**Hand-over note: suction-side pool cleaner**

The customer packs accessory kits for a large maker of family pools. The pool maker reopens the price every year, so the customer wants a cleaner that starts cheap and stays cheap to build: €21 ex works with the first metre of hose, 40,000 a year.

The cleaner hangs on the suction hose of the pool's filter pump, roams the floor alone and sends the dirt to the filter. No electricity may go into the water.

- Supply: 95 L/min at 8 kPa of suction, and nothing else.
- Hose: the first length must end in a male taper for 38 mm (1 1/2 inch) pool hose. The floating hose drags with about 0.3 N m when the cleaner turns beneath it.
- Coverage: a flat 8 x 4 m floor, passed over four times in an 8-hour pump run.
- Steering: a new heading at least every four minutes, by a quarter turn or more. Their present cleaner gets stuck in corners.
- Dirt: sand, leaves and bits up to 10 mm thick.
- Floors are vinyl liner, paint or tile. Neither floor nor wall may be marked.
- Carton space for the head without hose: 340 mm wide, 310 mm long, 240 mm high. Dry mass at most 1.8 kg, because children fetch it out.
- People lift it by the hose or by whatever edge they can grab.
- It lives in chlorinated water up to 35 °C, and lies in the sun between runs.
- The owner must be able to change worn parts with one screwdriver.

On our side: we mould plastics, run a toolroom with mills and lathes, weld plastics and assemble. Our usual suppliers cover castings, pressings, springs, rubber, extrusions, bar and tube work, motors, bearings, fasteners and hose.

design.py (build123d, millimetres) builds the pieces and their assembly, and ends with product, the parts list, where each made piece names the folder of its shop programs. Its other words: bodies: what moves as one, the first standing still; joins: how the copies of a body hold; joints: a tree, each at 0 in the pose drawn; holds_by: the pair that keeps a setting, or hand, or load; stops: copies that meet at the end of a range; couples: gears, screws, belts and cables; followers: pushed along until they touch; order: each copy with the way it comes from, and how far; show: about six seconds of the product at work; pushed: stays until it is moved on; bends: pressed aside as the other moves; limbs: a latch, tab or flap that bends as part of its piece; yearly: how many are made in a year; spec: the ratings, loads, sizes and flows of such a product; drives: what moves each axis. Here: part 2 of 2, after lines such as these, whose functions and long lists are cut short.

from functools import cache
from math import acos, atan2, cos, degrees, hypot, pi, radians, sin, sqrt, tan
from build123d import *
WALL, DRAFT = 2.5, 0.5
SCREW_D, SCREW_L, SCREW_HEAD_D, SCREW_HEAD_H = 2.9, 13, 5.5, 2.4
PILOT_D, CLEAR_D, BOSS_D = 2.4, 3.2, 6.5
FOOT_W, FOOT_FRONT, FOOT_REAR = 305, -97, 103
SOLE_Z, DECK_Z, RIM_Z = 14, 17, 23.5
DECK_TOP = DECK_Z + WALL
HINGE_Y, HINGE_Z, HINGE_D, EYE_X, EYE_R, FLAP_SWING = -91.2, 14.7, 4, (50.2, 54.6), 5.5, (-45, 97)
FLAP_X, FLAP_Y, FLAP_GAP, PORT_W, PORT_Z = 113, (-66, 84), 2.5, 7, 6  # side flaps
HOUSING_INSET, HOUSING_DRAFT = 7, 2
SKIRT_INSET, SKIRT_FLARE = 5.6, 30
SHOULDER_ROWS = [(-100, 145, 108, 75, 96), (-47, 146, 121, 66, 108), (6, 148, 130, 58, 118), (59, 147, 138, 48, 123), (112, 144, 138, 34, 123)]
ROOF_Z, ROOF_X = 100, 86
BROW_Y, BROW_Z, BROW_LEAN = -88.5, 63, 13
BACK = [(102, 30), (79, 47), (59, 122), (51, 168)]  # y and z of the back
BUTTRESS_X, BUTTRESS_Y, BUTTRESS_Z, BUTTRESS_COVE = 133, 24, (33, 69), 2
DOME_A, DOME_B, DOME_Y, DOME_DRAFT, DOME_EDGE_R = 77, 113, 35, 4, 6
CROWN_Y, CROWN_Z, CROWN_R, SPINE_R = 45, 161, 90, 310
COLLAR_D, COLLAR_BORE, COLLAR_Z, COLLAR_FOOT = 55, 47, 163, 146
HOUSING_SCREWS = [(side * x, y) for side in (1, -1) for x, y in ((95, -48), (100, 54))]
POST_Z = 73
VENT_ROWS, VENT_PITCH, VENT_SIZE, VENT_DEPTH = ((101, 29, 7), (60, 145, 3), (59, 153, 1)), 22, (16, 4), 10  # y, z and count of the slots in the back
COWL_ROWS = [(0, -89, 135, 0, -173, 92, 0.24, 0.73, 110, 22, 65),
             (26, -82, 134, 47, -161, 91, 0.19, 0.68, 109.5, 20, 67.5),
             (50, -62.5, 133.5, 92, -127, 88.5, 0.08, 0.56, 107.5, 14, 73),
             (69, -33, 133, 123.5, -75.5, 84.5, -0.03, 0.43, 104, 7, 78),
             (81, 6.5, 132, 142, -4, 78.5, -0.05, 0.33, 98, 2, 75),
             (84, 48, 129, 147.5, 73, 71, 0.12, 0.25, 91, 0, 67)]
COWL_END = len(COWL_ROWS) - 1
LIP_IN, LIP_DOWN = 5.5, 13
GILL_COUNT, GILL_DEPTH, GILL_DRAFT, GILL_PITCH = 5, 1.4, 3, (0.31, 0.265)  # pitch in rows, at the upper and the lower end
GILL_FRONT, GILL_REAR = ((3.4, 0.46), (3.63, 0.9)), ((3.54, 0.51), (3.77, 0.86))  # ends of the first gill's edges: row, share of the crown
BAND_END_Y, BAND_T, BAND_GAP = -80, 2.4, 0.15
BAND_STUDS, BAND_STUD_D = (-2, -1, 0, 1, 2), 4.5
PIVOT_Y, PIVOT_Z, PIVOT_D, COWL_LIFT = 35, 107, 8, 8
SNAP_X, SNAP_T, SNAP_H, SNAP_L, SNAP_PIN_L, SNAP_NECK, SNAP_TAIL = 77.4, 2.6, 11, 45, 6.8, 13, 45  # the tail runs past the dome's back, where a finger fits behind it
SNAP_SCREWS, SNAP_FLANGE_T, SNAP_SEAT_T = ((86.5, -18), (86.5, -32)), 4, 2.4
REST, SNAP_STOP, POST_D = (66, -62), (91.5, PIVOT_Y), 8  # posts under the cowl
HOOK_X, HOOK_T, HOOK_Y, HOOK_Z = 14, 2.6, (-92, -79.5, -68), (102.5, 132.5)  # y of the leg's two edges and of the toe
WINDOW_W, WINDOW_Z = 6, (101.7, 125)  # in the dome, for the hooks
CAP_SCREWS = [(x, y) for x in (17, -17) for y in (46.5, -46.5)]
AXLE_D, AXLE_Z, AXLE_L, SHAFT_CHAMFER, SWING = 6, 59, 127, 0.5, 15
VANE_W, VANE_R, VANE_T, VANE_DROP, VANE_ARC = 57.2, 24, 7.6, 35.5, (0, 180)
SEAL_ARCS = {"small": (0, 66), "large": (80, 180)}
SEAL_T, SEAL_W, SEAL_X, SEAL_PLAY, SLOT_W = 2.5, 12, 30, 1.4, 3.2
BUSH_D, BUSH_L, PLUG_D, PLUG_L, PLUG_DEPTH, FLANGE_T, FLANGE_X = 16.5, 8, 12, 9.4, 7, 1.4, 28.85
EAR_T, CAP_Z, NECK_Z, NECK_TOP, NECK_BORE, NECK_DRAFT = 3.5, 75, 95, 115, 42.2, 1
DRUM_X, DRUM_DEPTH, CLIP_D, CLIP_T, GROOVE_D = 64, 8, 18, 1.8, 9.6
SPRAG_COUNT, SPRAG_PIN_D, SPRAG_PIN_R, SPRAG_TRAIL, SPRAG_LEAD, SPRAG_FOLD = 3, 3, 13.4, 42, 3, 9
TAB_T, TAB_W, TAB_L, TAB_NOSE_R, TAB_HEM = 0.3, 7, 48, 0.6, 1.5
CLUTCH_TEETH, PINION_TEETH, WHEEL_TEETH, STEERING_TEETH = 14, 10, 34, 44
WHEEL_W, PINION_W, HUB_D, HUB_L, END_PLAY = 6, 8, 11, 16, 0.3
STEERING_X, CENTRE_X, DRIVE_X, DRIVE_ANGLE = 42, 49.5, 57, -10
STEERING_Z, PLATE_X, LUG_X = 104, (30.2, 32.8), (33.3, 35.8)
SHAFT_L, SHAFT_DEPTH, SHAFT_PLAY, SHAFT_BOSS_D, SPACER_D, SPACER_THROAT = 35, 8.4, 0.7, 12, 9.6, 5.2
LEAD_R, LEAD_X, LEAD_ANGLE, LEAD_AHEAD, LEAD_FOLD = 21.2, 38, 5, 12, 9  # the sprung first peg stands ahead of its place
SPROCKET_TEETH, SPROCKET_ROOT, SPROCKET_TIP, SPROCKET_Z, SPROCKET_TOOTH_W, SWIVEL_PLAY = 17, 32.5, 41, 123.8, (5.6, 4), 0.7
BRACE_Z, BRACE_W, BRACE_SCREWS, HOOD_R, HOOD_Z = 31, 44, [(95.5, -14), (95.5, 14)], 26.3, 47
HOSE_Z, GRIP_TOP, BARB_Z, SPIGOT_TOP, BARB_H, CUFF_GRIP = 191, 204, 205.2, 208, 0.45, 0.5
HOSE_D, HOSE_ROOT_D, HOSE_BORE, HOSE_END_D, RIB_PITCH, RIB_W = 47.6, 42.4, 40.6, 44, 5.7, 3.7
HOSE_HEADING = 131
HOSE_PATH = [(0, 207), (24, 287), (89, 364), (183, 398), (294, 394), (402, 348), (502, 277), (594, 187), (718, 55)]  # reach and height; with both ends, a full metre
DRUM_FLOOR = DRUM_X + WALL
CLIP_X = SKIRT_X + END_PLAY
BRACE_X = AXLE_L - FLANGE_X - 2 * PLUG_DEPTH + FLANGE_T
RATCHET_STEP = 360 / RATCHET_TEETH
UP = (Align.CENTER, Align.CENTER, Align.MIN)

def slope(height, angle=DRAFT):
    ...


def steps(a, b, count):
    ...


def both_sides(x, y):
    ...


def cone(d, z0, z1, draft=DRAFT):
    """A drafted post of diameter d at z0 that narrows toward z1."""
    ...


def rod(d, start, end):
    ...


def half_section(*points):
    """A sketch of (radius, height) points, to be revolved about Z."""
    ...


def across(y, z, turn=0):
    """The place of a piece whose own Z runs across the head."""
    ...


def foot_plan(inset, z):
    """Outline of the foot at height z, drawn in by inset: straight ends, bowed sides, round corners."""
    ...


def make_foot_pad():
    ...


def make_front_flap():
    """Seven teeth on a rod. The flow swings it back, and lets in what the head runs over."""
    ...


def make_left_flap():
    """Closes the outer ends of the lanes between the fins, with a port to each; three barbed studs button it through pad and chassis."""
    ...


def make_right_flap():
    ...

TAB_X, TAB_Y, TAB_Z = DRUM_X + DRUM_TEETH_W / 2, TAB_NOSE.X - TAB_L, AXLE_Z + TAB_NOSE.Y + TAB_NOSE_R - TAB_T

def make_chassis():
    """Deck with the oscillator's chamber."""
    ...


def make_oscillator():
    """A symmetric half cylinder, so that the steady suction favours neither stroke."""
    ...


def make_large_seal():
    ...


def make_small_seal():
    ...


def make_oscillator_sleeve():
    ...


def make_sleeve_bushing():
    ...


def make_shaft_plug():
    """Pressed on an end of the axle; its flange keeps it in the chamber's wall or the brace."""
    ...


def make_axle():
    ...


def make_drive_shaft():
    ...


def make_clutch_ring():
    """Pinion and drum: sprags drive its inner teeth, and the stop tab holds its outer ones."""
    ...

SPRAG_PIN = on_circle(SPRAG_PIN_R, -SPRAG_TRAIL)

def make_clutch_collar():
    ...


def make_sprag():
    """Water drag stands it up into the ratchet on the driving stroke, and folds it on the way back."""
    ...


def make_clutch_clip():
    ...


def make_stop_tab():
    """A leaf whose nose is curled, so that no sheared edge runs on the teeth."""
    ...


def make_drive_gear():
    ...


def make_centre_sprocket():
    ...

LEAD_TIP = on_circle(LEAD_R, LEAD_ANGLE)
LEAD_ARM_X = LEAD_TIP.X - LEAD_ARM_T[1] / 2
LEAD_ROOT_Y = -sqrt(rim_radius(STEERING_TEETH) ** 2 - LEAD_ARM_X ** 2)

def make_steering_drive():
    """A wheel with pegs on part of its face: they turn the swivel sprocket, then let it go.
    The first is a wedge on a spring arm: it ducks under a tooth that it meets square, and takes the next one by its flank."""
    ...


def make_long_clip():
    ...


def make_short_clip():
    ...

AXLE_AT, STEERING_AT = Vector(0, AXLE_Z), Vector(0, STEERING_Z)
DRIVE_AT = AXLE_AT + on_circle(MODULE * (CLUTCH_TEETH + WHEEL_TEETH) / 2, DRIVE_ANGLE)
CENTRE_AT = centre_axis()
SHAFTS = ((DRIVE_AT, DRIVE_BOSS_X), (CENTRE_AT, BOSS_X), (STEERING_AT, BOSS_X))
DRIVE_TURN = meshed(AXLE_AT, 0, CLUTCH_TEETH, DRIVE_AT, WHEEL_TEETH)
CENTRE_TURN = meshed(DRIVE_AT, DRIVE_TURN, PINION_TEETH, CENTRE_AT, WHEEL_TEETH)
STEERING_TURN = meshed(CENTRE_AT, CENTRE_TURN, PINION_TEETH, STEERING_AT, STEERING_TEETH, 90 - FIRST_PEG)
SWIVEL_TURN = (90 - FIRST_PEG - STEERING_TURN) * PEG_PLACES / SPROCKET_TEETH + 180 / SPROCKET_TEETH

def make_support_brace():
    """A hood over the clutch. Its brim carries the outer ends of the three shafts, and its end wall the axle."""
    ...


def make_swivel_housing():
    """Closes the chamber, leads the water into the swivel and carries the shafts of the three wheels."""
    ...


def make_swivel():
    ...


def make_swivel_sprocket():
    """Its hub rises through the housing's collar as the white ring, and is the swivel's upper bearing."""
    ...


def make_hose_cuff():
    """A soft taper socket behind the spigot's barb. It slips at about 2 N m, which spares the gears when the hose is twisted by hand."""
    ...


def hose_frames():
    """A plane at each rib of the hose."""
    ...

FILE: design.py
def make_hose():
    """Corrugated hose, welded into the cuff; it ends in a serrated male taper."""
    frames, root, inner, half = hose_frames(), HOSE_ROOT_D / 2, HOSE_BORE / 2, RIB_W / 2
    turned = lambda edges: [Face.revolve(e, 360, Axis.Z) for e in edges]
    lines = lambda *points: Wire.make_polygon([(r, 0, z) for r, z in points], close=False).edges()
    circle = lambda frame, r, z: Edge.make_circle(r, frame.offset(z))
    crest = HOSE_D / 2 - half
    rib = turned([*lines((root, -half), (crest, -half)), Edge.make_three_point_arc((crest, 0, -half), (HOSE_D / 2, 0, 0), (crest, 0, half)), *lines((crest, half), (root, half))])
    below = HOSE_Z - HOSE_PATH[0][1]
    start = turned(lines((inner, 0), (inner, below), (HOSE_END_D / 2, below), (HOSE_END_D / 2, -half - 0.8), (root, -half - 0.8), (root, -half)))
    barbs = [p for k in range(6) for p in ((19.5 - 0.15 * k, 14 + 5 * k), (18.9 - 0.15 * k, 19 + 5 * k))]
    end = turned(lines((root, half), (root, half + 1), (25, half + 2), (25, 13), *barbs, (16.3, 44), (17, 12), (inner, 6), (inner, 0)))
    faces = [f.moved(frames[0].location) for f in start] + [f.moved(frames[-1].location) for f in end]
    faces += [f.moved(frame.location) for frame in frames for f in rib]
    for a, b in zip(frames, frames[1:]):
        faces += [Face.make_surface_from_curves(circle(a, root, half), circle(b, root, -half)), Face.make_surface_from_curves(circle(a, inner, 0), circle(b, inner, 0))]
    with BuildPart() as hose:
        add(Solid(Shell(faces)).fix())
    return hose.part


# ---------------------------------------------------------------- outer housing

def trunk_section(y, low_x, top_x, top_z, wall_x, t):
    """Section across the housing: shoulder, ledge, wall and roof, drawn in by t."""
    foot, edge = Vector(low_x + 2 - 1.1 * t, SOLE_Z - 1), Vector(top_x - t, top_z - t - 1)
    ledge = (top_x - 3.5 - t, top_z + 2 - t)
    knee = Vector(wall_x - 2 - t, top_z + 14 - t / 2)
    crest = Vector(ROOF_X - t / 4, ROOF_Z - t)
    with BuildSketch(Plane.XZ.offset(-y)) as section:
        with BuildLine():
            Line((0, foot.Y), foot)
            SagittaArc(foot, edge, -2)
            Bezier(edge, (top_x - 1 - t, top_z + 1.6 - t), ledge)
            Polyline(ledge, (wall_x - t, top_z + 3.5 - t), knee)
            Bezier(knee, ((knee.X + crest.X) / 2 + 3, crest.Y), crest)
            Line(crest, (0, crest.Y))
            mirror(about=Plane.YZ)
        make_face()
    return section.sketch.face()


def side_profile(t):
    """The housing seen from the side: leaning brow and sloping back, drawn in by t."""
    brow = [(BROW_Y + slope(z - BROW_Z, BROW_LEAN), z) for z in (ROOF_Z + 4, 0)]
    with BuildSketch(Plane.YZ) as profile:
        Polygon((BACK[0][0], 0), *BACK, (brow[0][0], BACK[-1][1]), *brow, align=None)
        if t:
            offset(amount=-t, kind=Kind.INTERSECTION)
        fillet(profile.vertices().sort_by_distance(BACK[1])[0], 6 + t)
        fillet(profile.vertices().sort_by_distance(BACK[2])[0], 150 - t)
    return profile.sketch.face()


def dome_body(t):
    """The dome: a half oval tower under a crown that is curved both ways, drawn in by t."""
    spine = Axis((0, CROWN_Y, CROWN_Z - SPINE_R), (1, 0, 0))
    with BuildPart() as crown:
        with BuildSketch(Plane.XZ.offset(-CROWN_Y)):
            with BuildLine():
                arc = CenterArc((0, CROWN_Z - CROWN_R), CROWN_R - t, 0, 180)
                Line(arc @ 0, arc @ 1)
            make_face()
        revolve(axis=spine, revolution_arc=65)
    with BuildPart() as dome:
        for z in (ROOF_Z - 5, CROWN_Z + 2):
            lean = slope(z - ROOF_Z, DOME_DRAFT) + t
            with BuildSketch(Plane.XY.offset(z)):
                with Locations((0, DOME_Y)):
                    Ellipse(DOME_B - lean, DOME_A - lean, rotation=90)
        loft()
        add(crown.part.rotate(spine, -20), mode=Mode.INTERSECT)
        extrude(side_profile(t), FOOT_W, both=True, mode=Mode.INTERSECT)
        top = dome.faces().filter_by(GeomType.TORUS)[0]
        fillet([e for e in top.edges() if e.center().Y < CROWN_Y], DOME_EDGE_R - t)
        if not t:
            fillet(dome.faces().filter_by(GeomType.TORUS)[0].edges().sort_by(Axis.Y)[-1], WALL)
    return dome.part


@cache
def housing_body(t):
    """The housing as one solid; with t, the room inside it."""
    with BuildPart() as body:
        extrude(foot_plan(HOUSING_INSET + t, DECK_TOP - t), ROOF_Z, taper=HOUSING_DRAFT)
        with BuildPart(mode=Mode.INTERSECT):
            loft([trunk_section(*row, t) for row in SHOULDER_ROWS])
            with BuildSketch(Plane.XY.offset(BUTTRESS_Z[0])):
                with Locations((0, BUTTRESS_Y + t)):
                    RectangleRounded(2 * (BUTTRESS_X + 1 - t), 90, 6 - t, align=(Align.CENTER, Align.MIN))
            extrude(amount=BUTTRESS_Z[1] - t - BUTTRESS_Z[0], taper=4)
            if not t:
                fillet([e for e in edges(Select.NEW) if abs(e.center().X) > BUTTRESS_X - 12 and e.center().Y < FOOT_REAR - 3 and e.center().Z > BUTTRESS_Z[0] + 1], BUTTRESS_COVE)
        extrude(side_profile(t), FOOT_W, both=True, mode=Mode.INTERSECT)
        add(dome_body(t))
    return body.part


DOME_SIDE = DOME_A - slope(PIVOT_Z - ROOF_Z, DOME_DRAFT)


def vents():
    """Slots in the back: water floods and drains the housing through the low row, and air leaves by the high ones."""
    with BuildPart() as slots:
        for y, z, count in VENT_ROWS:
            with BuildSketch(Plane.XZ.offset(-y)):
                with Locations((0, z)):
                    with GridLocations(VENT_PITCH, 0, count, 1):
                        SlotOverall(*VENT_SIZE)
            extrude(amount=VENT_DEPTH, taper=1)
    return slots.part.solids()


def windows():
    """Two windows in the dome's front, behind the cowl; their top edges end its lift."""
    with BuildPart() as slots:
        with BuildSketch(Plane.XZ.offset(-HOOK_Y[1] + 3)):
            with Locations(*both_sides(HOOK_X, WINDOW_Z[0])):
                RectangleRounded(WINDOW_W, WINDOW_Z[1] - WINDOW_Z[0], 1.2, align=(Align.CENTER, Align.MIN))
        extrude(amount=HOOK_Y[1] - 3 - HOOK_Y[2])
    return slots.part.solids()


def make_outer_housing():
    with BuildPart() as housing:
        add(housing_body(0))
        # the wall flares out to the foot's rim
        with BuildPart():
            extrude(foot_plan(SKIRT_INSET, DECK_TOP), RIM_Z - DECK_TOP)
            extrude(foot_plan(SKIRT_INSET, RIM_Z), 4, taper=SKIRT_FLARE)
        add(cone(COLLAR_D + 0.6, COLLAR_FOOT, COLLAR_Z, 1))
        fillet([e for e in housing.edges(Select.NEW) if e.center().Z < COLLAR_Z - 0.5 and e.length > 30], 2)
        fillet(housing.edges().group_by(Axis.Z)[-1], 1.2)
        add(housing_body(WALL), mode=Mode.SUBTRACT)
        # spigot under the collar, bosses for the screws and holes for the snaps
        add(cone(COLLAR_BORE + 5.4, COLLAR_Z - 3, COLLAR_FOOT, 1))
        add(cone(COLLAR_BORE + 2 * slope(COLLAR_Z - COLLAR_FOOT), COLLAR_FOOT, COLLAR_Z), mode=Mode.SUBTRACT)
        with BuildPart():
            with Locations(*HOUSING_SCREWS):
                add(cone(BOSS_D + 0.2, ROOF_Z, POST_Z, 0.7))
                add(cone(PILOT_D, POST_Z, ROOF_Z), mode=Mode.SUBTRACT)
            add(housing_body(WALL / 2), mode=Mode.INTERSECT)
        add(rod(PIVOT_D + 0.3, (-DOME_A - 1, PIVOT_Y, PIVOT_Z), (DOME_A + 1, PIVOT_Y, PIVOT_Z)), mode=Mode.SUBTRACT)
        add(vents() + windows(), mode=Mode.SUBTRACT)
    return housing.part


# ---------------------------------------------------------------- cowl

@cache
def cowl_curves():
    """The rows of the cowl as smooth curves, from one tip over the nose to the other."""
    rows = [(-r[0], *r[1:3], -r[3], *r[4:]) for r in COWL_ROWS[:0:-1]] + COWL_ROWS
    marks = list(range(-COWL_END, COWL_END + 1))
    groups = [[r[0:3] for r in rows], [r[3:6] for r in rows], [(m, *r[6:8]) for m, r in zip(marks, rows)], [r[8:11] for r in rows]]
    return [Edge.make_spline(group, parameters=marks).geom_adaptor() for group in groups]


class Station:
    """An upright section of the cowl at a row (0 at the nose). Its points are (distance outward from the inner edge, height)."""

    def __init__(self, row):
        self.inner, outer, form, band = (Vector(curve.Value(row)) for curve in cowl_curves())
        span = outer - self.inner
        self.width, self.way = hypot(span.X, span.Y), Vector(span.X, span.Y).normalized()
        self.top, self.low = self.inner.Z, outer.Z
        self.seam_z, self.chin_back, self.chin_z = band
        high = self.top - self.low
        self.crown = Edge.make_bezier((0, self.top), (0.45 * self.width, self.top - 0.45 * form.Y * high), (0.93 * self.width, self.low + form.Z * high), (self.width, self.low))

    def skin(self, share, out=0):
        """The point at that share of the crown, moved out along its normal."""
        return self.crown.position_at(share) + self.crown.tangent_at(share).rotate(Axis.Z, 90) * out

    def at(self, point):
        u, z = tuple(point)[:2]
        return Vector(self.inner.X, self.inner.Y, z) + self.way * u

    def wire(self, *runs):
        """A closed outline from runs of points: each run is a smooth curve, and lines join the runs."""
        runs = [[self.at(p) for p in run] for run in runs]
        edges = []
        for run, following in zip(runs, runs[1:] + runs[:1]):
            if len(run) > 1:
                edges.append(Edge.make_spline(run, parameters=list(range(len(run)))))
            if (run[-1] - following[0]).length > 1e-6:
                edges.append(Edge.make_line(run[-1], following[0]))
        return Wire(edges)


def along_cowl(outline, reach):
    """A loft through outline(station), out to the row reach on both sides."""
    return Solid.make_loft([outline(Station(row)) for row in steps(-reach, reach, 21)])


def cowl_body(outline, t):
    """A loft along the whole cowl, cut off with draft at t from each tip."""
    tip = Station(COWL_END)
    rearward = tip.way.rotate(Axis.Z, 90)
    end = Plane(tip.at((0, (tip.top + tip.low) / 2)) - rearward * t, z_dir=rearward + Vector(0, 0, slope(1, 1.5)))
    with BuildPart() as body:
        add(along_cowl(outline, COWL_END + 0.04))
        offcut = Solid.make_box(200, 200, 10, Plane(end.from_local_coords((-100, -100, 0)), end.x_dir, end.z_dir)) & Solid.make_box(110, 80, 100, Plane((60, 20, 50)))
        add([offcut, offcut.mirror(Plane.YZ)], mode=Mode.SUBTRACT)
    return body.part


def cowl_outline(s):
    crown = [s.skin(f) for f in steps(0.012, 1, 13)]
    lip = s.top - LIP_DOWN
    return s.wire([(-LIP_IN, lip)], [(-0.6, s.top - 1.2), (0.1, s.top - 0.4), crown[0]], crown,
                  [(s.width - 0.05, s.low - 1.5)], [(s.width - 0.7, s.low - 2)], [(s.width - 4, s.low - 2)], [(WALL - LIP_IN + 1, lip)])


def cowl_room_outline(s, t=WALL):
    crown = [s.skin(f, -t) for f in steps(t / 130, 0.99, 13)]
    return s.wire([(t - LIP_IN - 0.7, s.top - LIP_DOWN - 2)], crown, [(crown[-1].X + 0.3, s.low - 6)], [(t - LIP_IN, s.low - 6)])


def gill(k):
    """A wedge-shaped recess, deepest at its rear edge."""
    sections = []
    for f, depth in [(-0.06, -0.2), *[(f, GILL_DEPTH) for f in steps(0.04, 0.98, 6)], (1.02, -0.2)]:
        mix = lambda a, b: a + (b - a) * f
        (front, front_f), (rear, rear_f) = ((Station(mix(a[0], b[0]) + k * mix(*GILL_PITCH)), mix(a[1], b[1])) for a, b in (GILL_FRONT, GILL_REAR))
        low, high = rear.at(rear.skin(rear_f, -depth)), rear.at(rear.skin(rear_f, 2)) + Vector(0, GILL_DRAFT - 0.4 * k, 0)
        sections.append(Wire.make_polygon([front.at(front.skin(front_f, 0.15)), low, high]))
    return Solid.make_loft(sections, ruled=True)


def band_studs():
    """Where each stud of the band enters the cowl's nose, and how far behind that it has passed the wall."""
    for row in BAND_STUDS:
        s = Station(row)
        point = s.at(s.skin(0.915))
        normal = (s.at(s.skin(0.915, 1)) - point).normalized()
        yield point, (WALL + (BAND_STUD_D / 2 + 0.6) * sqrt(1 - normal.Y ** 2)) / -normal.Y


def hook_throat(width):
    """The room over a hook's toe. The toe rises rearward, so that it lies flat under the window's edge when the nose has lifted."""
    toe = lambda y: PIVOT_Z + (WINDOW_Z[1] - PIVOT_Z) / cos(radians(COWL_LIFT)) - slope(PIVOT_Y - y, COWL_LIFT)
    (_, leg, tip), lip = HOOK_Y, COWL_ROWS[0][2] - LIP_DOWN + 0.3
    with BuildPart() as room:
        with BuildSketch(Plane.YZ.offset(HOOK_X)):
            Polygon((leg, toe(leg)), (tip + 5, toe(tip + 5)), (tip + 5, HOOK_Z[1] + 1), (leg - 8.5, HOOK_Z[1] + 1), (leg - 4, lip), (leg - 0.5, lip), align=None)
        extrude(amount=width / 2, both=True)
    return room.part


def hook():
    """A stiff hook under the nose; it takes the load when the head is lifted by its cowl."""
    with BuildPart() as rib:
        with BuildSketch(Plane.XY.offset(HOOK_Z[1])):
            with Locations((HOOK_X, HOOK_Y[0])):
                Rectangle(HOOK_T, HOOK_Y[2] - HOOK_Y[0], align=(Align.CENTER, Align.MIN))
        extrude(amount=HOOK_Z[0] - HOOK_Z[1], taper=DRAFT)
        add(hook_throat(2 * HOOK_T), mode=Mode.SUBTRACT)
        chamfer(rib.edges().group_by(Axis.Z)[0].sort_by(Axis.Y)[-1], 2)
    return rib.part


def make_cowl():
    with BuildPart() as cowl:
        add(cowl_body(cowl_outline, 0))
        add(cowl_body(cowl_room_outline, WALL), mode=Mode.SUBTRACT)
        gills = [gill(k) for k in range(GILL_COUNT)]
        add(gills + [g.mirror(Plane.YZ) for g in gills], mode=Mode.SUBTRACT)
        # hooks, bosses for the snaps' screws, posts that it rests on, and posts that keep the snaps from being overbent
        add([hook(), hook().mirror(Plane.YZ)])
        with BuildPart():
            top, seat = COWL_ROWS[0][2], PIVOT_Z + SNAP_SEAT_T / 2
            posts = [(at, z, POST_D, POST_D - 3) for at, z in ((REST, ROOF_Z), (SNAP_STOP, PIVOT_Z))]
            for place, z, outer, inner in posts + [(at, seat, BOSS_D, PILOT_D) for at in SNAP_SCREWS]:
                with Locations(*both_sides(*place)):
                    add(cone(outer + 2 * slope(top - z), top, z))
                    add(cone(inner, z, top), mode=Mode.SUBTRACT)
            add(along_cowl(lambda s: cowl_room_outline(s, WALL / 2), COWL_END - 0.04), mode=Mode.INTERSECT)
        for point, depth in band_studs():
            add(rod(BAND_STUD_D + 0.2, point - Vector(0, 6, 0), point + Vector(0, depth + 1, 0)), mode=Mode.SUBTRACT)
    return cowl.part


def band_faces(s):
    """Points of the band's outer and inner face, from its seam over the crest to the end of its chin."""
    seam = min(steps(0.5, 1, 501), key=lambda f: abs(s.skin(f).Y - s.seam_z))
    shares = steps(seam, 1, 6)
    chin = lambda t: [Vector(s.width + t - (s.chin_back + t / 3) * f ** 1.8, s.low - (s.low - s.chin_z + (t - BAND_T) * 0.7) * f) for f in steps(0, 1, 6)[1:]]
    outer = [s.skin(f, BAND_GAP + t) for f, t in zip(shares, (1.1, 1.8, 2.2, BAND_T, BAND_T, BAND_T))]
    return outer + chin(BAND_GAP + BAND_T), [s.skin(f, BAND_GAP) for f in shares] + chin(BAND_GAP)


def band_outline(s):
    outer, inner = band_faces(s)
    return s.wire(outer[:6], outer[5:], inner[:4:-1], inner[5::-1])


def make_bumper_band():
    r = BAND_STUD_D / 2
    with BuildPart() as band:
        add(along_cowl(band_outline, 3.3))
        split(bisect_by=Plane.XZ.offset(-BAND_END_Y), keep=Keep.TOP)
        # barbed studs that button it to the cowl
        with BuildPart():
            for point, depth in band_studs():
                stud = half_section((0, -8), (r, -8), (r, depth + 0.3), (r + 0.6, depth + 0.3), (1.2, depth + 4.3), (0, depth + 4.3))
                revolve(Plane(point, z_dir=(0, 1, 0)).location * stud, Axis(point, (0, 1, 0)))
            add(along_cowl(lambda s: s.wire([s.skin(f, 1.2) for f in steps(0.7, 1, 6)], [(0.4 * s.width, s.low)]), 3.2), mode=Mode.INTERSECT)
    return band.part


def snap_bore():
    return across(0, 0) * cone(PIVOT_D / 2, -SNAP_PIN_L, 0, 1)


def make_flexible_snap():
    """A leaf, screwed under the cowl. Its pin rides up the dome's flank and snaps into its hole; a finger on its tail frees it."""
    r, half = PIVOT_D / 2, SNAP_H / 2
    holes = [(x - SNAP_X, y - PIVOT_Y) for x, y in SNAP_SCREWS]
    end = holes[1][1] - 6
    with BuildPart() as snap:
        with BuildSketch():
            Polygon((0, end), (SNAP_T, end), (SNAP_T, SNAP_TAIL), (0, SNAP_TAIL), align=None)
        extrude(amount=half, both=True, taper=DRAFT)
        with BuildSketch(Plane.YZ):
            Polygon((end - 1, -half), (r, -half), (SNAP_NECK, -2), (SNAP_TAIL + 1, -2), (SNAP_TAIL + 1, 2), (SNAP_NECK, 2), (r, half), (end - 1, half), align=None)
        extrude(amount=SNAP_H, both=True, mode=Mode.INTERSECT)
        revolve(half_section((0, -1), (r, -1), (r, SNAP_PIN_L - 1), (r - 1, SNAP_PIN_L), (0, SNAP_PIN_L)).rotate(Axis.Y, -90), Axis.X)
        add(snap_bore(), mode=Mode.SUBTRACT)
        # flange; the cowl's bosses stand in its recesses, either way up
        with BuildSketch():
            edge, root = holes[0][0] + 5.5, -SNAP_L - 2.5
            Polygon((1, end), (edge, end), (edge, root), (SNAP_T + 1.5, root), (SNAP_T - 0.3, 0.5 - SNAP_L), (1, 0.5 - SNAP_L), align=None)
        extrude(amount=SNAP_FLANGE_T / 2, both=True)
        with Locations(*holes):
            add([cone(BOSS_D + 0.8, side * SNAP_FLANGE_T / 2, side * SNAP_SEAT_T / 2, 20) for side in (1, -1)], mode=Mode.SUBTRACT)
            Hole(CLEAR_D / 2)
    return snap.part


def make_screw():
    with BuildPart() as screw:
        Cylinder(SCREW_HEAD_D / 2, SCREW_HEAD_H, align=UP)
        fillet(screw.edges().group_by(Axis.Z)[-1], 1.2)
        revolve(half_section((0, 0), (SCREW_D / 2, 0), (SCREW_D / 2, 2.3 - SCREW_L), (0.3, -SCREW_L), (0, -SCREW_L)), Axis.Z)
        with Locations((0, 0, SCREW_HEAD_H)):
            Box(3, 0.7, 2.6, mode=Mode.SUBTRACT)
            Box(0.7, 3, 2.6, mode=Mode.SUBTRACT)
    return screw.part


if __name__ == "__main__":
    large_seal, small_seal, plug, sprag = make_large_seal(), make_small_seal(), make_shaft_plug(), make_sprag()
    snap, drive_shaft, screw = make_flexible_snap(), make_drive_shaft(), make_screw()
    on_axle, swivel = across(0, AXLE_Z), Rot(0, 0, SWIVEL_TURN)
    screws = [*[Pos(x, y, AXLE_Z + EAR_T) for x, y in CAP_SCREWS], *[Pos(x, y, BRACE_Z + 2.9) for x, y in BRACE_SCREWS], Pos(TAB_X, TAB_Y, TAB_Z + TAB_T),
              *[Location((x, y, POST_Z - WALL), (180, 0, 0)) for x, y in HOUSING_SCREWS],
              *[Location((side * x, y, PIVOT_Z - SNAP_SEAT_T / 2), (180, 0, 0)) for side in (1, -1) for x, y in SNAP_SCREWS]]

    assembly = Compound(children=[
        Location() * make_chassis(),  # Chassis-1
        Location() * make_foot_pad(),  # Foot pad-1
        Location((0, HINGE_Y, HINGE_Z)) * make_front_flap(),  # Front flap-1
        Location((FLAP_X, 0, 0)) * make_left_flap(),  # Left flap-1
        Location((-FLAP_X, 0, 0)) * make_right_flap(),  # Right flap-1
        on_axle * make_oscillator(),  # Oscillator-1
        *[on_axle * Pos(0, 0, side * (SEAL_X - SEAL_W / 2)) * large_seal for side in (1, -1)],  # Large seal
        *[on_axle * Pos(0, 0, side * (SEAL_X - SEAL_W / 2)) * small_seal for side in (1, -1)],  # Small seal
        on_axle * make_oscillator_sleeve(),  # Oscillator sleeve-1
        on_axle * Pos(0, 0, FLANGE_X) * make_sleeve_bushing(),  # Sleeve bushing-1
        on_axle * Pos(0, 0, -FLANGE_X - PLUG_DEPTH) * make_axle(),  # Axle-1
        on_axle * Location((0, 0, -FLANGE_X), (180, 0, 0)) * plug,  # Shaft plug-1
        on_axle * Pos(0, 0, BRACE_X - FLANGE_T) * plug,  # Shaft plug-2
        on_axle * make_clutch_ring(),  # Clutch ring-1
        on_axle * make_clutch_collar(),  # Clutch collar-1
        *[on_axle * Rot(0, 0, k * 360 / SPRAG_COUNT) * Pos(SPRAG_PIN.X, SPRAG_PIN.Y, DRUM_FLOOR + 0.3) * sprag for k in range(SPRAG_COUNT)],  # Sprag
        on_axle * Pos(0, 0, CLIP_X + 0.05) * make_clutch_clip(),  # Clutch clip-1
        Location((TAB_X, TAB_Y, TAB_Z)) * make_stop_tab(),  # Stop tab-1
        *[across(at.X, at.Y) * Pos(0, 0, x - SHAFT_DEPTH) * drive_shaft for at, x in SHAFTS],  # Drive shaft
        across(DRIVE_AT.X, DRIVE_AT.Y, DRIVE_TURN) * make_drive_gear(),  # Drive gear-1
        across(CENTRE_AT.X, CENTRE_AT.Y, CENTRE_TURN) * make_centre_sprocket(),  # Centre sprocket-1
        across(CENTRE_AT.X, CENTRE_AT.Y) * make_long_clip(),  # Long clip-1
        across(0, STEERING_Z, STEERING_TURN) * make_steering_drive(),  # Steering drive-1
        across(0, STEERING_Z) * make_short_clip(),  # Short clip-1
        across(0, 0) * make_support_brace(),  # Support brace-1
        Location() * make_swivel_housing(),  # Swivel housing-1
        swivel * make_swivel(),  # Swivel-1
        swivel * make_swivel_sprocket(),  # Swivel sprocket-1
        Location() * make_outer_housing(),  # Outer housing-1
        Location() * make_cowl(),  # Cowl-1
        Location() * make_bumper_band(),  # Bumper band-1
        *[Location((side * SNAP_X, PIVOT_Y, PIVOT_Z), (0, 90 - 90 * side, 0)) * snap for side in (1, -1)],  # Flexible snap
        Location() * make_hose_cuff(),  # Hose cuff-1
        Rot(0, 0, HOSE_HEADING) * make_hose(),  # Hose-1
        *[place * screw for place in screws],  # Screw
    ])


def made(name, material, finish, **more):
    return {name: {"folder": name.lower().replace(" ", "_"), "material": material, "finish": finish, **more}}


def hinge(name, on, at, axis=(1, 0, 0), **more):
    return {"name": name, "type": "hinge", "on": on, "moves": name, "at": list(at), "axis": list(axis), **more}


def put(copies, way, travel):
    return {"put": copies if isinstance(copies, list) else [copies], "from": list(way), "travel": travel}


def numbered(piece, first, last):
    return [f"{piece}-{k}" for k in range(first, last + 1)]


def strokes(first, last, seconds):
    """Cycles of the oscillator: the sprags drive the clutch two teeth on, fold on the way back, and stand up again behind a tooth."""
    for k in range(first, last):
        yield {"move": {"oscillator": SWING, "clutch": SWING - SPRAG_LEAD + 2 * k * RATCHET_STEP}, "seconds": seconds / 2, "steady": True}
        for at, fold, share in ((SWING / 2, SPRAG_FOLD, 0.25), (-SWING, SPRAG_FOLD, 0.75), (-SWING / 2, SPRAG_FOLD, 0.25), (0, 0, 0.25)):
            yield {"move": {"oscillator": at, **dict.fromkeys(SPRAGS, fold)}, "seconds": share * seconds, "steady": True}


ACETAL, WHITE, NAVY, SLATE, GREY = "acetal (POM)", "#f1eeec plastic", "#151b60 plastic", "#515d80 plastic", "#8d939b plastic"
ABOVE, BELOW, LEFT, RIGHT, AHEAD = (0, 0, 1), (0, 0, -1), (1, 0, 0), (-1, 0, 0), (0, -1, 0)  # as the cleaner travels
SPRAGS = [f"sprag {k + 1}" for k in range(SPRAG_COUNT)]
SPRAG_COPIES = numbered("Sprag", 1, SPRAG_COUNT)
SPRAG_PINS = [AXLE_AT + SPRAG_PIN.rotate(Axis.Z, k * 360 / SPRAG_COUNT) for k in range(SPRAG_COUNT)]
SEALS = [(f"{size} seal {k}", f"{size.title()} seal-{k}", side) for size in SEAL_ARCS for k, side in ((1, 1), (2, -1))]
LEAD_HINGE = Vector(LEAD_ARM_X, LEAD_ROOT_Y + 4)
HOSE_END = hose_frames()[-1].offset(38).origin.rotate(Axis.Z, HOSE_HEADING)

# Supply: the pool's filter pump, about 95 L/min at 8 kPa of suction. There is no electric motor, board, sensor or cable.
# Hold-down: 2600 mm2 of inlets round the 226 x 153 mm under the foot take 0.5 kPa, 18 N; flooded, the head weighs 2 N more and sinks.
# The fins sink 0.3 mm under these 20 N and 1 mm under 37 N; the blocks land only beyond 50 N. Each blow flexes the fins about 1 mm, which is the step.
# Drive: the oscillator in its chamber is a water motor. The steady 5 kPa across it gives no torque, since its two halves are alike.
# At a buffer all the water passes the other tip, through 17 x 61 mm at 1.5 m/s; this jet's suction, 1 kPa on the vane's back, pulls it off with 0.05 N m.
# The jet changes sides later than the vane, and so keeps it swinging: about 600 cycles a minute, with full strokes against 0.1 N m at most.
# Steering: 600 cycles x two teeth of 7.5 degrees = 25 rpm at the clutch; / 36.3 = 0.7 rpm at the steering drive, whose pegs turn the swivel about 130 degrees.
# To twist the head takes 20 N x 0.5 x 91 mm = 0.9 N m, 1.2 N m with the hose's drag; / 62, at half efficiency, that is 0.04 N m at the oscillator.
product = {
    "name": "Suction-side pool cleaner",
    "yearly": 40000,
    "pieces": {
        **made("Chassis", "ABS", "#d9d6cc plastic"),
        **made("Foot pad", "TPU", WHITE),  # a polyether grade of about 70 Shore A
        **made("Front flap", ACETAL, WHITE),
        **made("Left flap", "TPU", WHITE),
        **made("Right flap", "TPU", WHITE),
        **made("Oscillator", ACETAL, GREY),
        **made("Large seal", ACETAL, WHITE),
        **made("Small seal", ACETAL, WHITE),
        **made("Oscillator sleeve", ACETAL, "#30333a plastic"),
        **made("Sleeve bushing", "HDPE", WHITE),
        **made("Axle", "stainless steel 316", "stainless steel"),
        **made("Shaft plug", ACETAL, "#30333a plastic"),
        **made("Clutch ring", ACETAL, "#7f97b8 plastic"),
        **made("Clutch collar", ACETAL, "#30333a plastic"),
        **made("Sprag", ACETAL, WHITE),
        **made("Clutch clip", ACETAL, WHITE),
        **made("Stop tab", "stainless steel 316", "stainless steel", flexible=True),
        **made("Drive shaft", "stainless steel 316", "stainless steel"),
        **made("Drive gear", ACETAL, "#30333a plastic"),
        **made("Centre sprocket", ACETAL, "#7f97b8 plastic"),
        **made("Long clip", ACETAL, WHITE),
        **made("Steering drive", ACETAL, "#30333a plastic"),
        **made("Short clip", ACETAL, WHITE),
        **made("Support brace", "PP-GF30", GREY),
        **made("Swivel housing", "ABS", "#d9d6cc plastic"),
        **made("Swivel", ACETAL, "#434b6b plastic"),
        **made("Swivel sprocket", ACETAL, WHITE),
        **made("Outer housing", "ASA", NAVY),
        **made("Cowl", "ASA", "#dddbd8 plastic"),
        **made("Bumper band", "TPU", SLATE),
        **made("Flexible snap", ACETAL, NAVY),
        **made("Hose cuff", "TPE", "#7d89a8 plastic"),
        "Hose": {"bought": "corrugated pool hose, 1 m long, 48 mm over the ribs, with 38 mm male end", "material": "LDPE", "finish": "#5d6c8e plastic", "grams": 170},
        "Screw": {"bought": "TAPPING 2.9x13", "material": "stainless steel 316", "finish": "stainless steel"},
    },
    "bodies": {
        "head": ["Chassis-1"],
        "oscillator": ["Oscillator-1", "Oscillator sleeve-1", "Clutch collar-1", "Clutch clip-1"],
        **{name: [copy] for name, copy in zip(SPRAGS, SPRAG_COPIES)},
        **{name: [copy] for name, copy, _ in SEALS},
        "clutch": ["Clutch ring-1"],
        "drive gear": ["Drive gear-1"],
        "centre sprocket": ["Centre sprocket-1"],
        "steering drive": ["Steering drive-1"],
        # in the pool the hose stands still and the head turns under it
        "swivel": ["Swivel-1", "Swivel sprocket-1", "Hose cuff-1", "Hose-1"],
        "cowl": ["Cowl-1", "Bumper band-1", *numbered("Flexible snap", 1, 2), *numbered("Screw", 12, 15)],
        "front flap": ["Front flap-1"],
    },
    "joins": [
        # the pad's rim is stretched over the chassis, and its studs button through it
        ["Foot pad-1", "Chassis-1", "snap"], ["Left flap-1", "Chassis-1", "snap"], ["Right flap-1", "Chassis-1", "snap"],
        ["Clutch clip-1", "Oscillator sleeve-1", "snap"],
        *[[plug, "Axle-1", "press"] for plug in numbered("Shaft plug", 1, 2)],
        *[[shaft, "Swivel housing-1", "press"] for shaft in numbered("Drive shaft", 1, 3)],
        ["Long clip-1", "Drive shaft-2", "snap"], ["Short clip-1", "Drive shaft-3", "snap"],
        ["Bumper band-1", "Cowl-1", "snap"], *[[snap, "Outer housing-1", "snap"] for snap in numbered("Flexible snap", 1, 2)],
        ["Hose cuff-1", "Swivel-1", "press"], ["Hose cuff-1", "Swivel-1", "snap"], ["Hose-1", "Hose cuff-1", "weld"],
    ],
    "joints": [
        hinge("oscillator", "head", (0, 0, AXLE_Z), range=[-SWING, SWING]),
        *[{"name": name, "type": "slide", "on": "oscillator", "moves": name, "at": [side * SEAL_X, 0, AXLE_Z - VANE_DROP + VANE_R], "axis": [-side, 0, 0],
           "range": [0, SEAL_PLAY], "holds_by": "load"} for name, _, side in SEALS],
        *[hinge(name, "oscillator", (TAB_X, at.X, at.Y), range=[0, SPRAG_FOLD], holds_by="load") for name, at in zip(SPRAGS, SPRAG_PINS)],
        hinge("clutch", "head", (DRUM_X, 0, AXLE_Z)),
        hinge("drive gear", "head", (DRIVE_X, DRIVE_AT.X, DRIVE_AT.Y)),
        hinge("centre sprocket", "head", (CENTRE_X, CENTRE_AT.X, CENTRE_AT.Y)),
        hinge("steering drive", "head", (STEERING_X, 0, STEERING_Z)),
        hinge("swivel", "head", (0, 0, SPROCKET_Z), ABOVE),
        hinge("cowl", "head", (0, PIVOT_Y, PIVOT_Z), RIGHT, range=[0, COWL_LIFT], holds_by="load"),
        hinge("front flap", "head", (0, HINGE_Y, HINGE_Z), range=list(FLAP_SWING), holds_by="load"),
    ],
    "limbs": [{"name": "lead peg", "of": "Steering drive-1", "box": [[LEAD_TIP.X - 4.5, LEAD_HINGE.Y, LEAD_X - 1], [LEAD_TIP.X + 0.5, LEAD_TIP.Y + 4, STEERING_X + WHEEL_W + 1]],
               "at": [STEERING_X, *tuple(STEERING_AT + LEAD_HINGE.rotate(Axis.Z, STEERING_TURN))[:2]], "axis": list(LEFT), "range": [0, LEAD_FOLD]}],
    # nothing controls the oscillator: it starts by itself, and the pump's flow sets its speed
    "drives": [{"joint": "oscillator", "by": ["Chassis-1", "Oscillator-1"], "rated": 0.05, "peak": 0.1, "speed": 600}],
    "stops": [
        *[{"joint": "oscillator", "at": end, "between": ["Oscillator-1", "Foot pad-1"]} for end in (-SWING, SWING)],
        *[{"joint": "cowl", "at": end, "between": ["Cowl-1", "Outer housing-1"]} for end in (0, COWL_LIFT)],
        *[{"joint": "front flap", "at": end, "between": ["Front flap-1", other]} for end, other in zip(FLAP_SWING, ("Foot pad-1", "Chassis-1"))],
    ],
    "couples": [
        {"follows": "drive gear", "drive": "clutch", "ratio": -CLUTCH_TEETH / WHEEL_TEETH, "between": ["Drive gear-1", "Clutch ring-1"]},
        {"follows": "centre sprocket", "drive": "drive gear", "ratio": -PINION_TEETH / WHEEL_TEETH, "between": ["Centre sprocket-1", "Drive gear-1"]},
        {"follows": "steering drive", "drive": "centre sprocket", "ratio": -PINION_TEETH / STEERING_TEETH, "between": ["Steering drive-1", "Centre sprocket-1"]},
    ],
    "followers": [
        {"joint": "clutch", "between": ["Clutch ring-1", *SPRAG_COPIES], "pushed": True},
        {"joint": "swivel", "between": ["Swivel sprocket-1", "Steering drive-1"], "pushed": True},
    ],
    "bends": [["Stop tab-1", "Clutch ring-1"]],
    "order": [
        {"put": ["Chassis-1"]},
        {"group": "foot", "steps": [{"put": ["Foot pad-1"]}, {"put": ["Front flap-1"], "path": [[0, 1.7, 2.6], [0, 0, 20]]}]},
        put("@foot", BELOW, 40),
        put(["Left flap-1", "Right flap-1"], BELOW, 25),
        {"group": "rotor", "steps": [
            {"put": ["Oscillator sleeve-1"]},
            put("Sleeve bushing-1", RIGHT, 40),
            put("Oscillator-1", RIGHT, 35),
            {"group": "axle", "steps": [{"put": ["Axle-1"]}, put("Shaft plug-1", RIGHT, 12)]},
            put("@axle", RIGHT, 130),
            # the seals go in last, with the axle level, and lie in their slots
            put(["Large seal-1", "Small seal-1"], LEFT, 15),
            put(["Large seal-2", "Small seal-2"], RIGHT, 15)]},
        put("@rotor", ABOVE, 55),
        {"group": "cap", "steps": [{"put": ["Swivel housing-1"]}, put(numbered("Drive shaft", 1, 3), LEFT, 15)]},
        put("@cap", ABOVE, 30),
        put(numbered("Screw", 1, 4), ABOVE, 70),
        put("Steering drive-1", LEFT, 40),
        put("Short clip-1", ABOVE, 15),
        put("Centre sprocket-1", LEFT, 35),
        put("Long clip-1", ABOVE, 15),
        put("Drive gear-1", LEFT, 30),
        {"group": "clutch", "steps": [{"put": ["Clutch collar-1"]}, put(SPRAG_COPIES, RIGHT, 12), put("Clutch ring-1", RIGHT, 15)]},
        put("@clutch", LEFT, 40),
        put("Clutch clip-1", AHEAD, 20),
        put("Shaft plug-2", LEFT, 12),
        put("Stop tab-1", AHEAD, 20),
        put("Screw-7", ABOVE, 40),
        {"put": ["Support brace-1"], "path": [[32, 0, 0], [0, 0, 90]]},
        put(numbered("Screw", 5, 6), ABOVE, 90),
        put("Swivel-1", ABOVE, 40),
        put("Swivel sprocket-1", ABOVE, 90),
        put("Outer housing-1", ABOVE, 190),
        put(numbered("Screw", 8, 11), BELOW, 75),
        {"group": "cowl", "steps": [
            {"put": ["Cowl-1"]},
            put("Bumper band-1", AHEAD, 40),
            put(numbered("Flexible snap", 1, 2), BELOW, 50),
            put(numbered("Screw", 12, 15), BELOW, 50)]},
        put("@cowl", AHEAD, 200),
        {"group": "hose", "steps": [{"put": ["Hose cuff-1"]}, put("Hose-1", ABOVE, 25)]},
        put("@hose", ABOVE, 25),
    ],
    "show": [{"move": {"front flap": FLAP_SWING[1]}, "seconds": 0.4}, *strokes(0, 2, 0.25), *strokes(2, 100, 0.025),
             *[{"move": {"cowl": k * COWL_LIFT, "front flap": k * FLAP_SWING[1], **{name: k * SEAL_PLAY for name, _, _ in SEALS}}, "seconds": 0.4} for k in (1, 0)]],
    "spec": {
        "grams": 1600,
        "flows": [{"of": "water", "bar": 0.08, "in": [0, -33, DECK_TOP], "out": list(HOSE_END), "bore": 12}],  # suction
        "loads": [{"joint": "swivel", "newton_metres": 1.2}],
    },
}
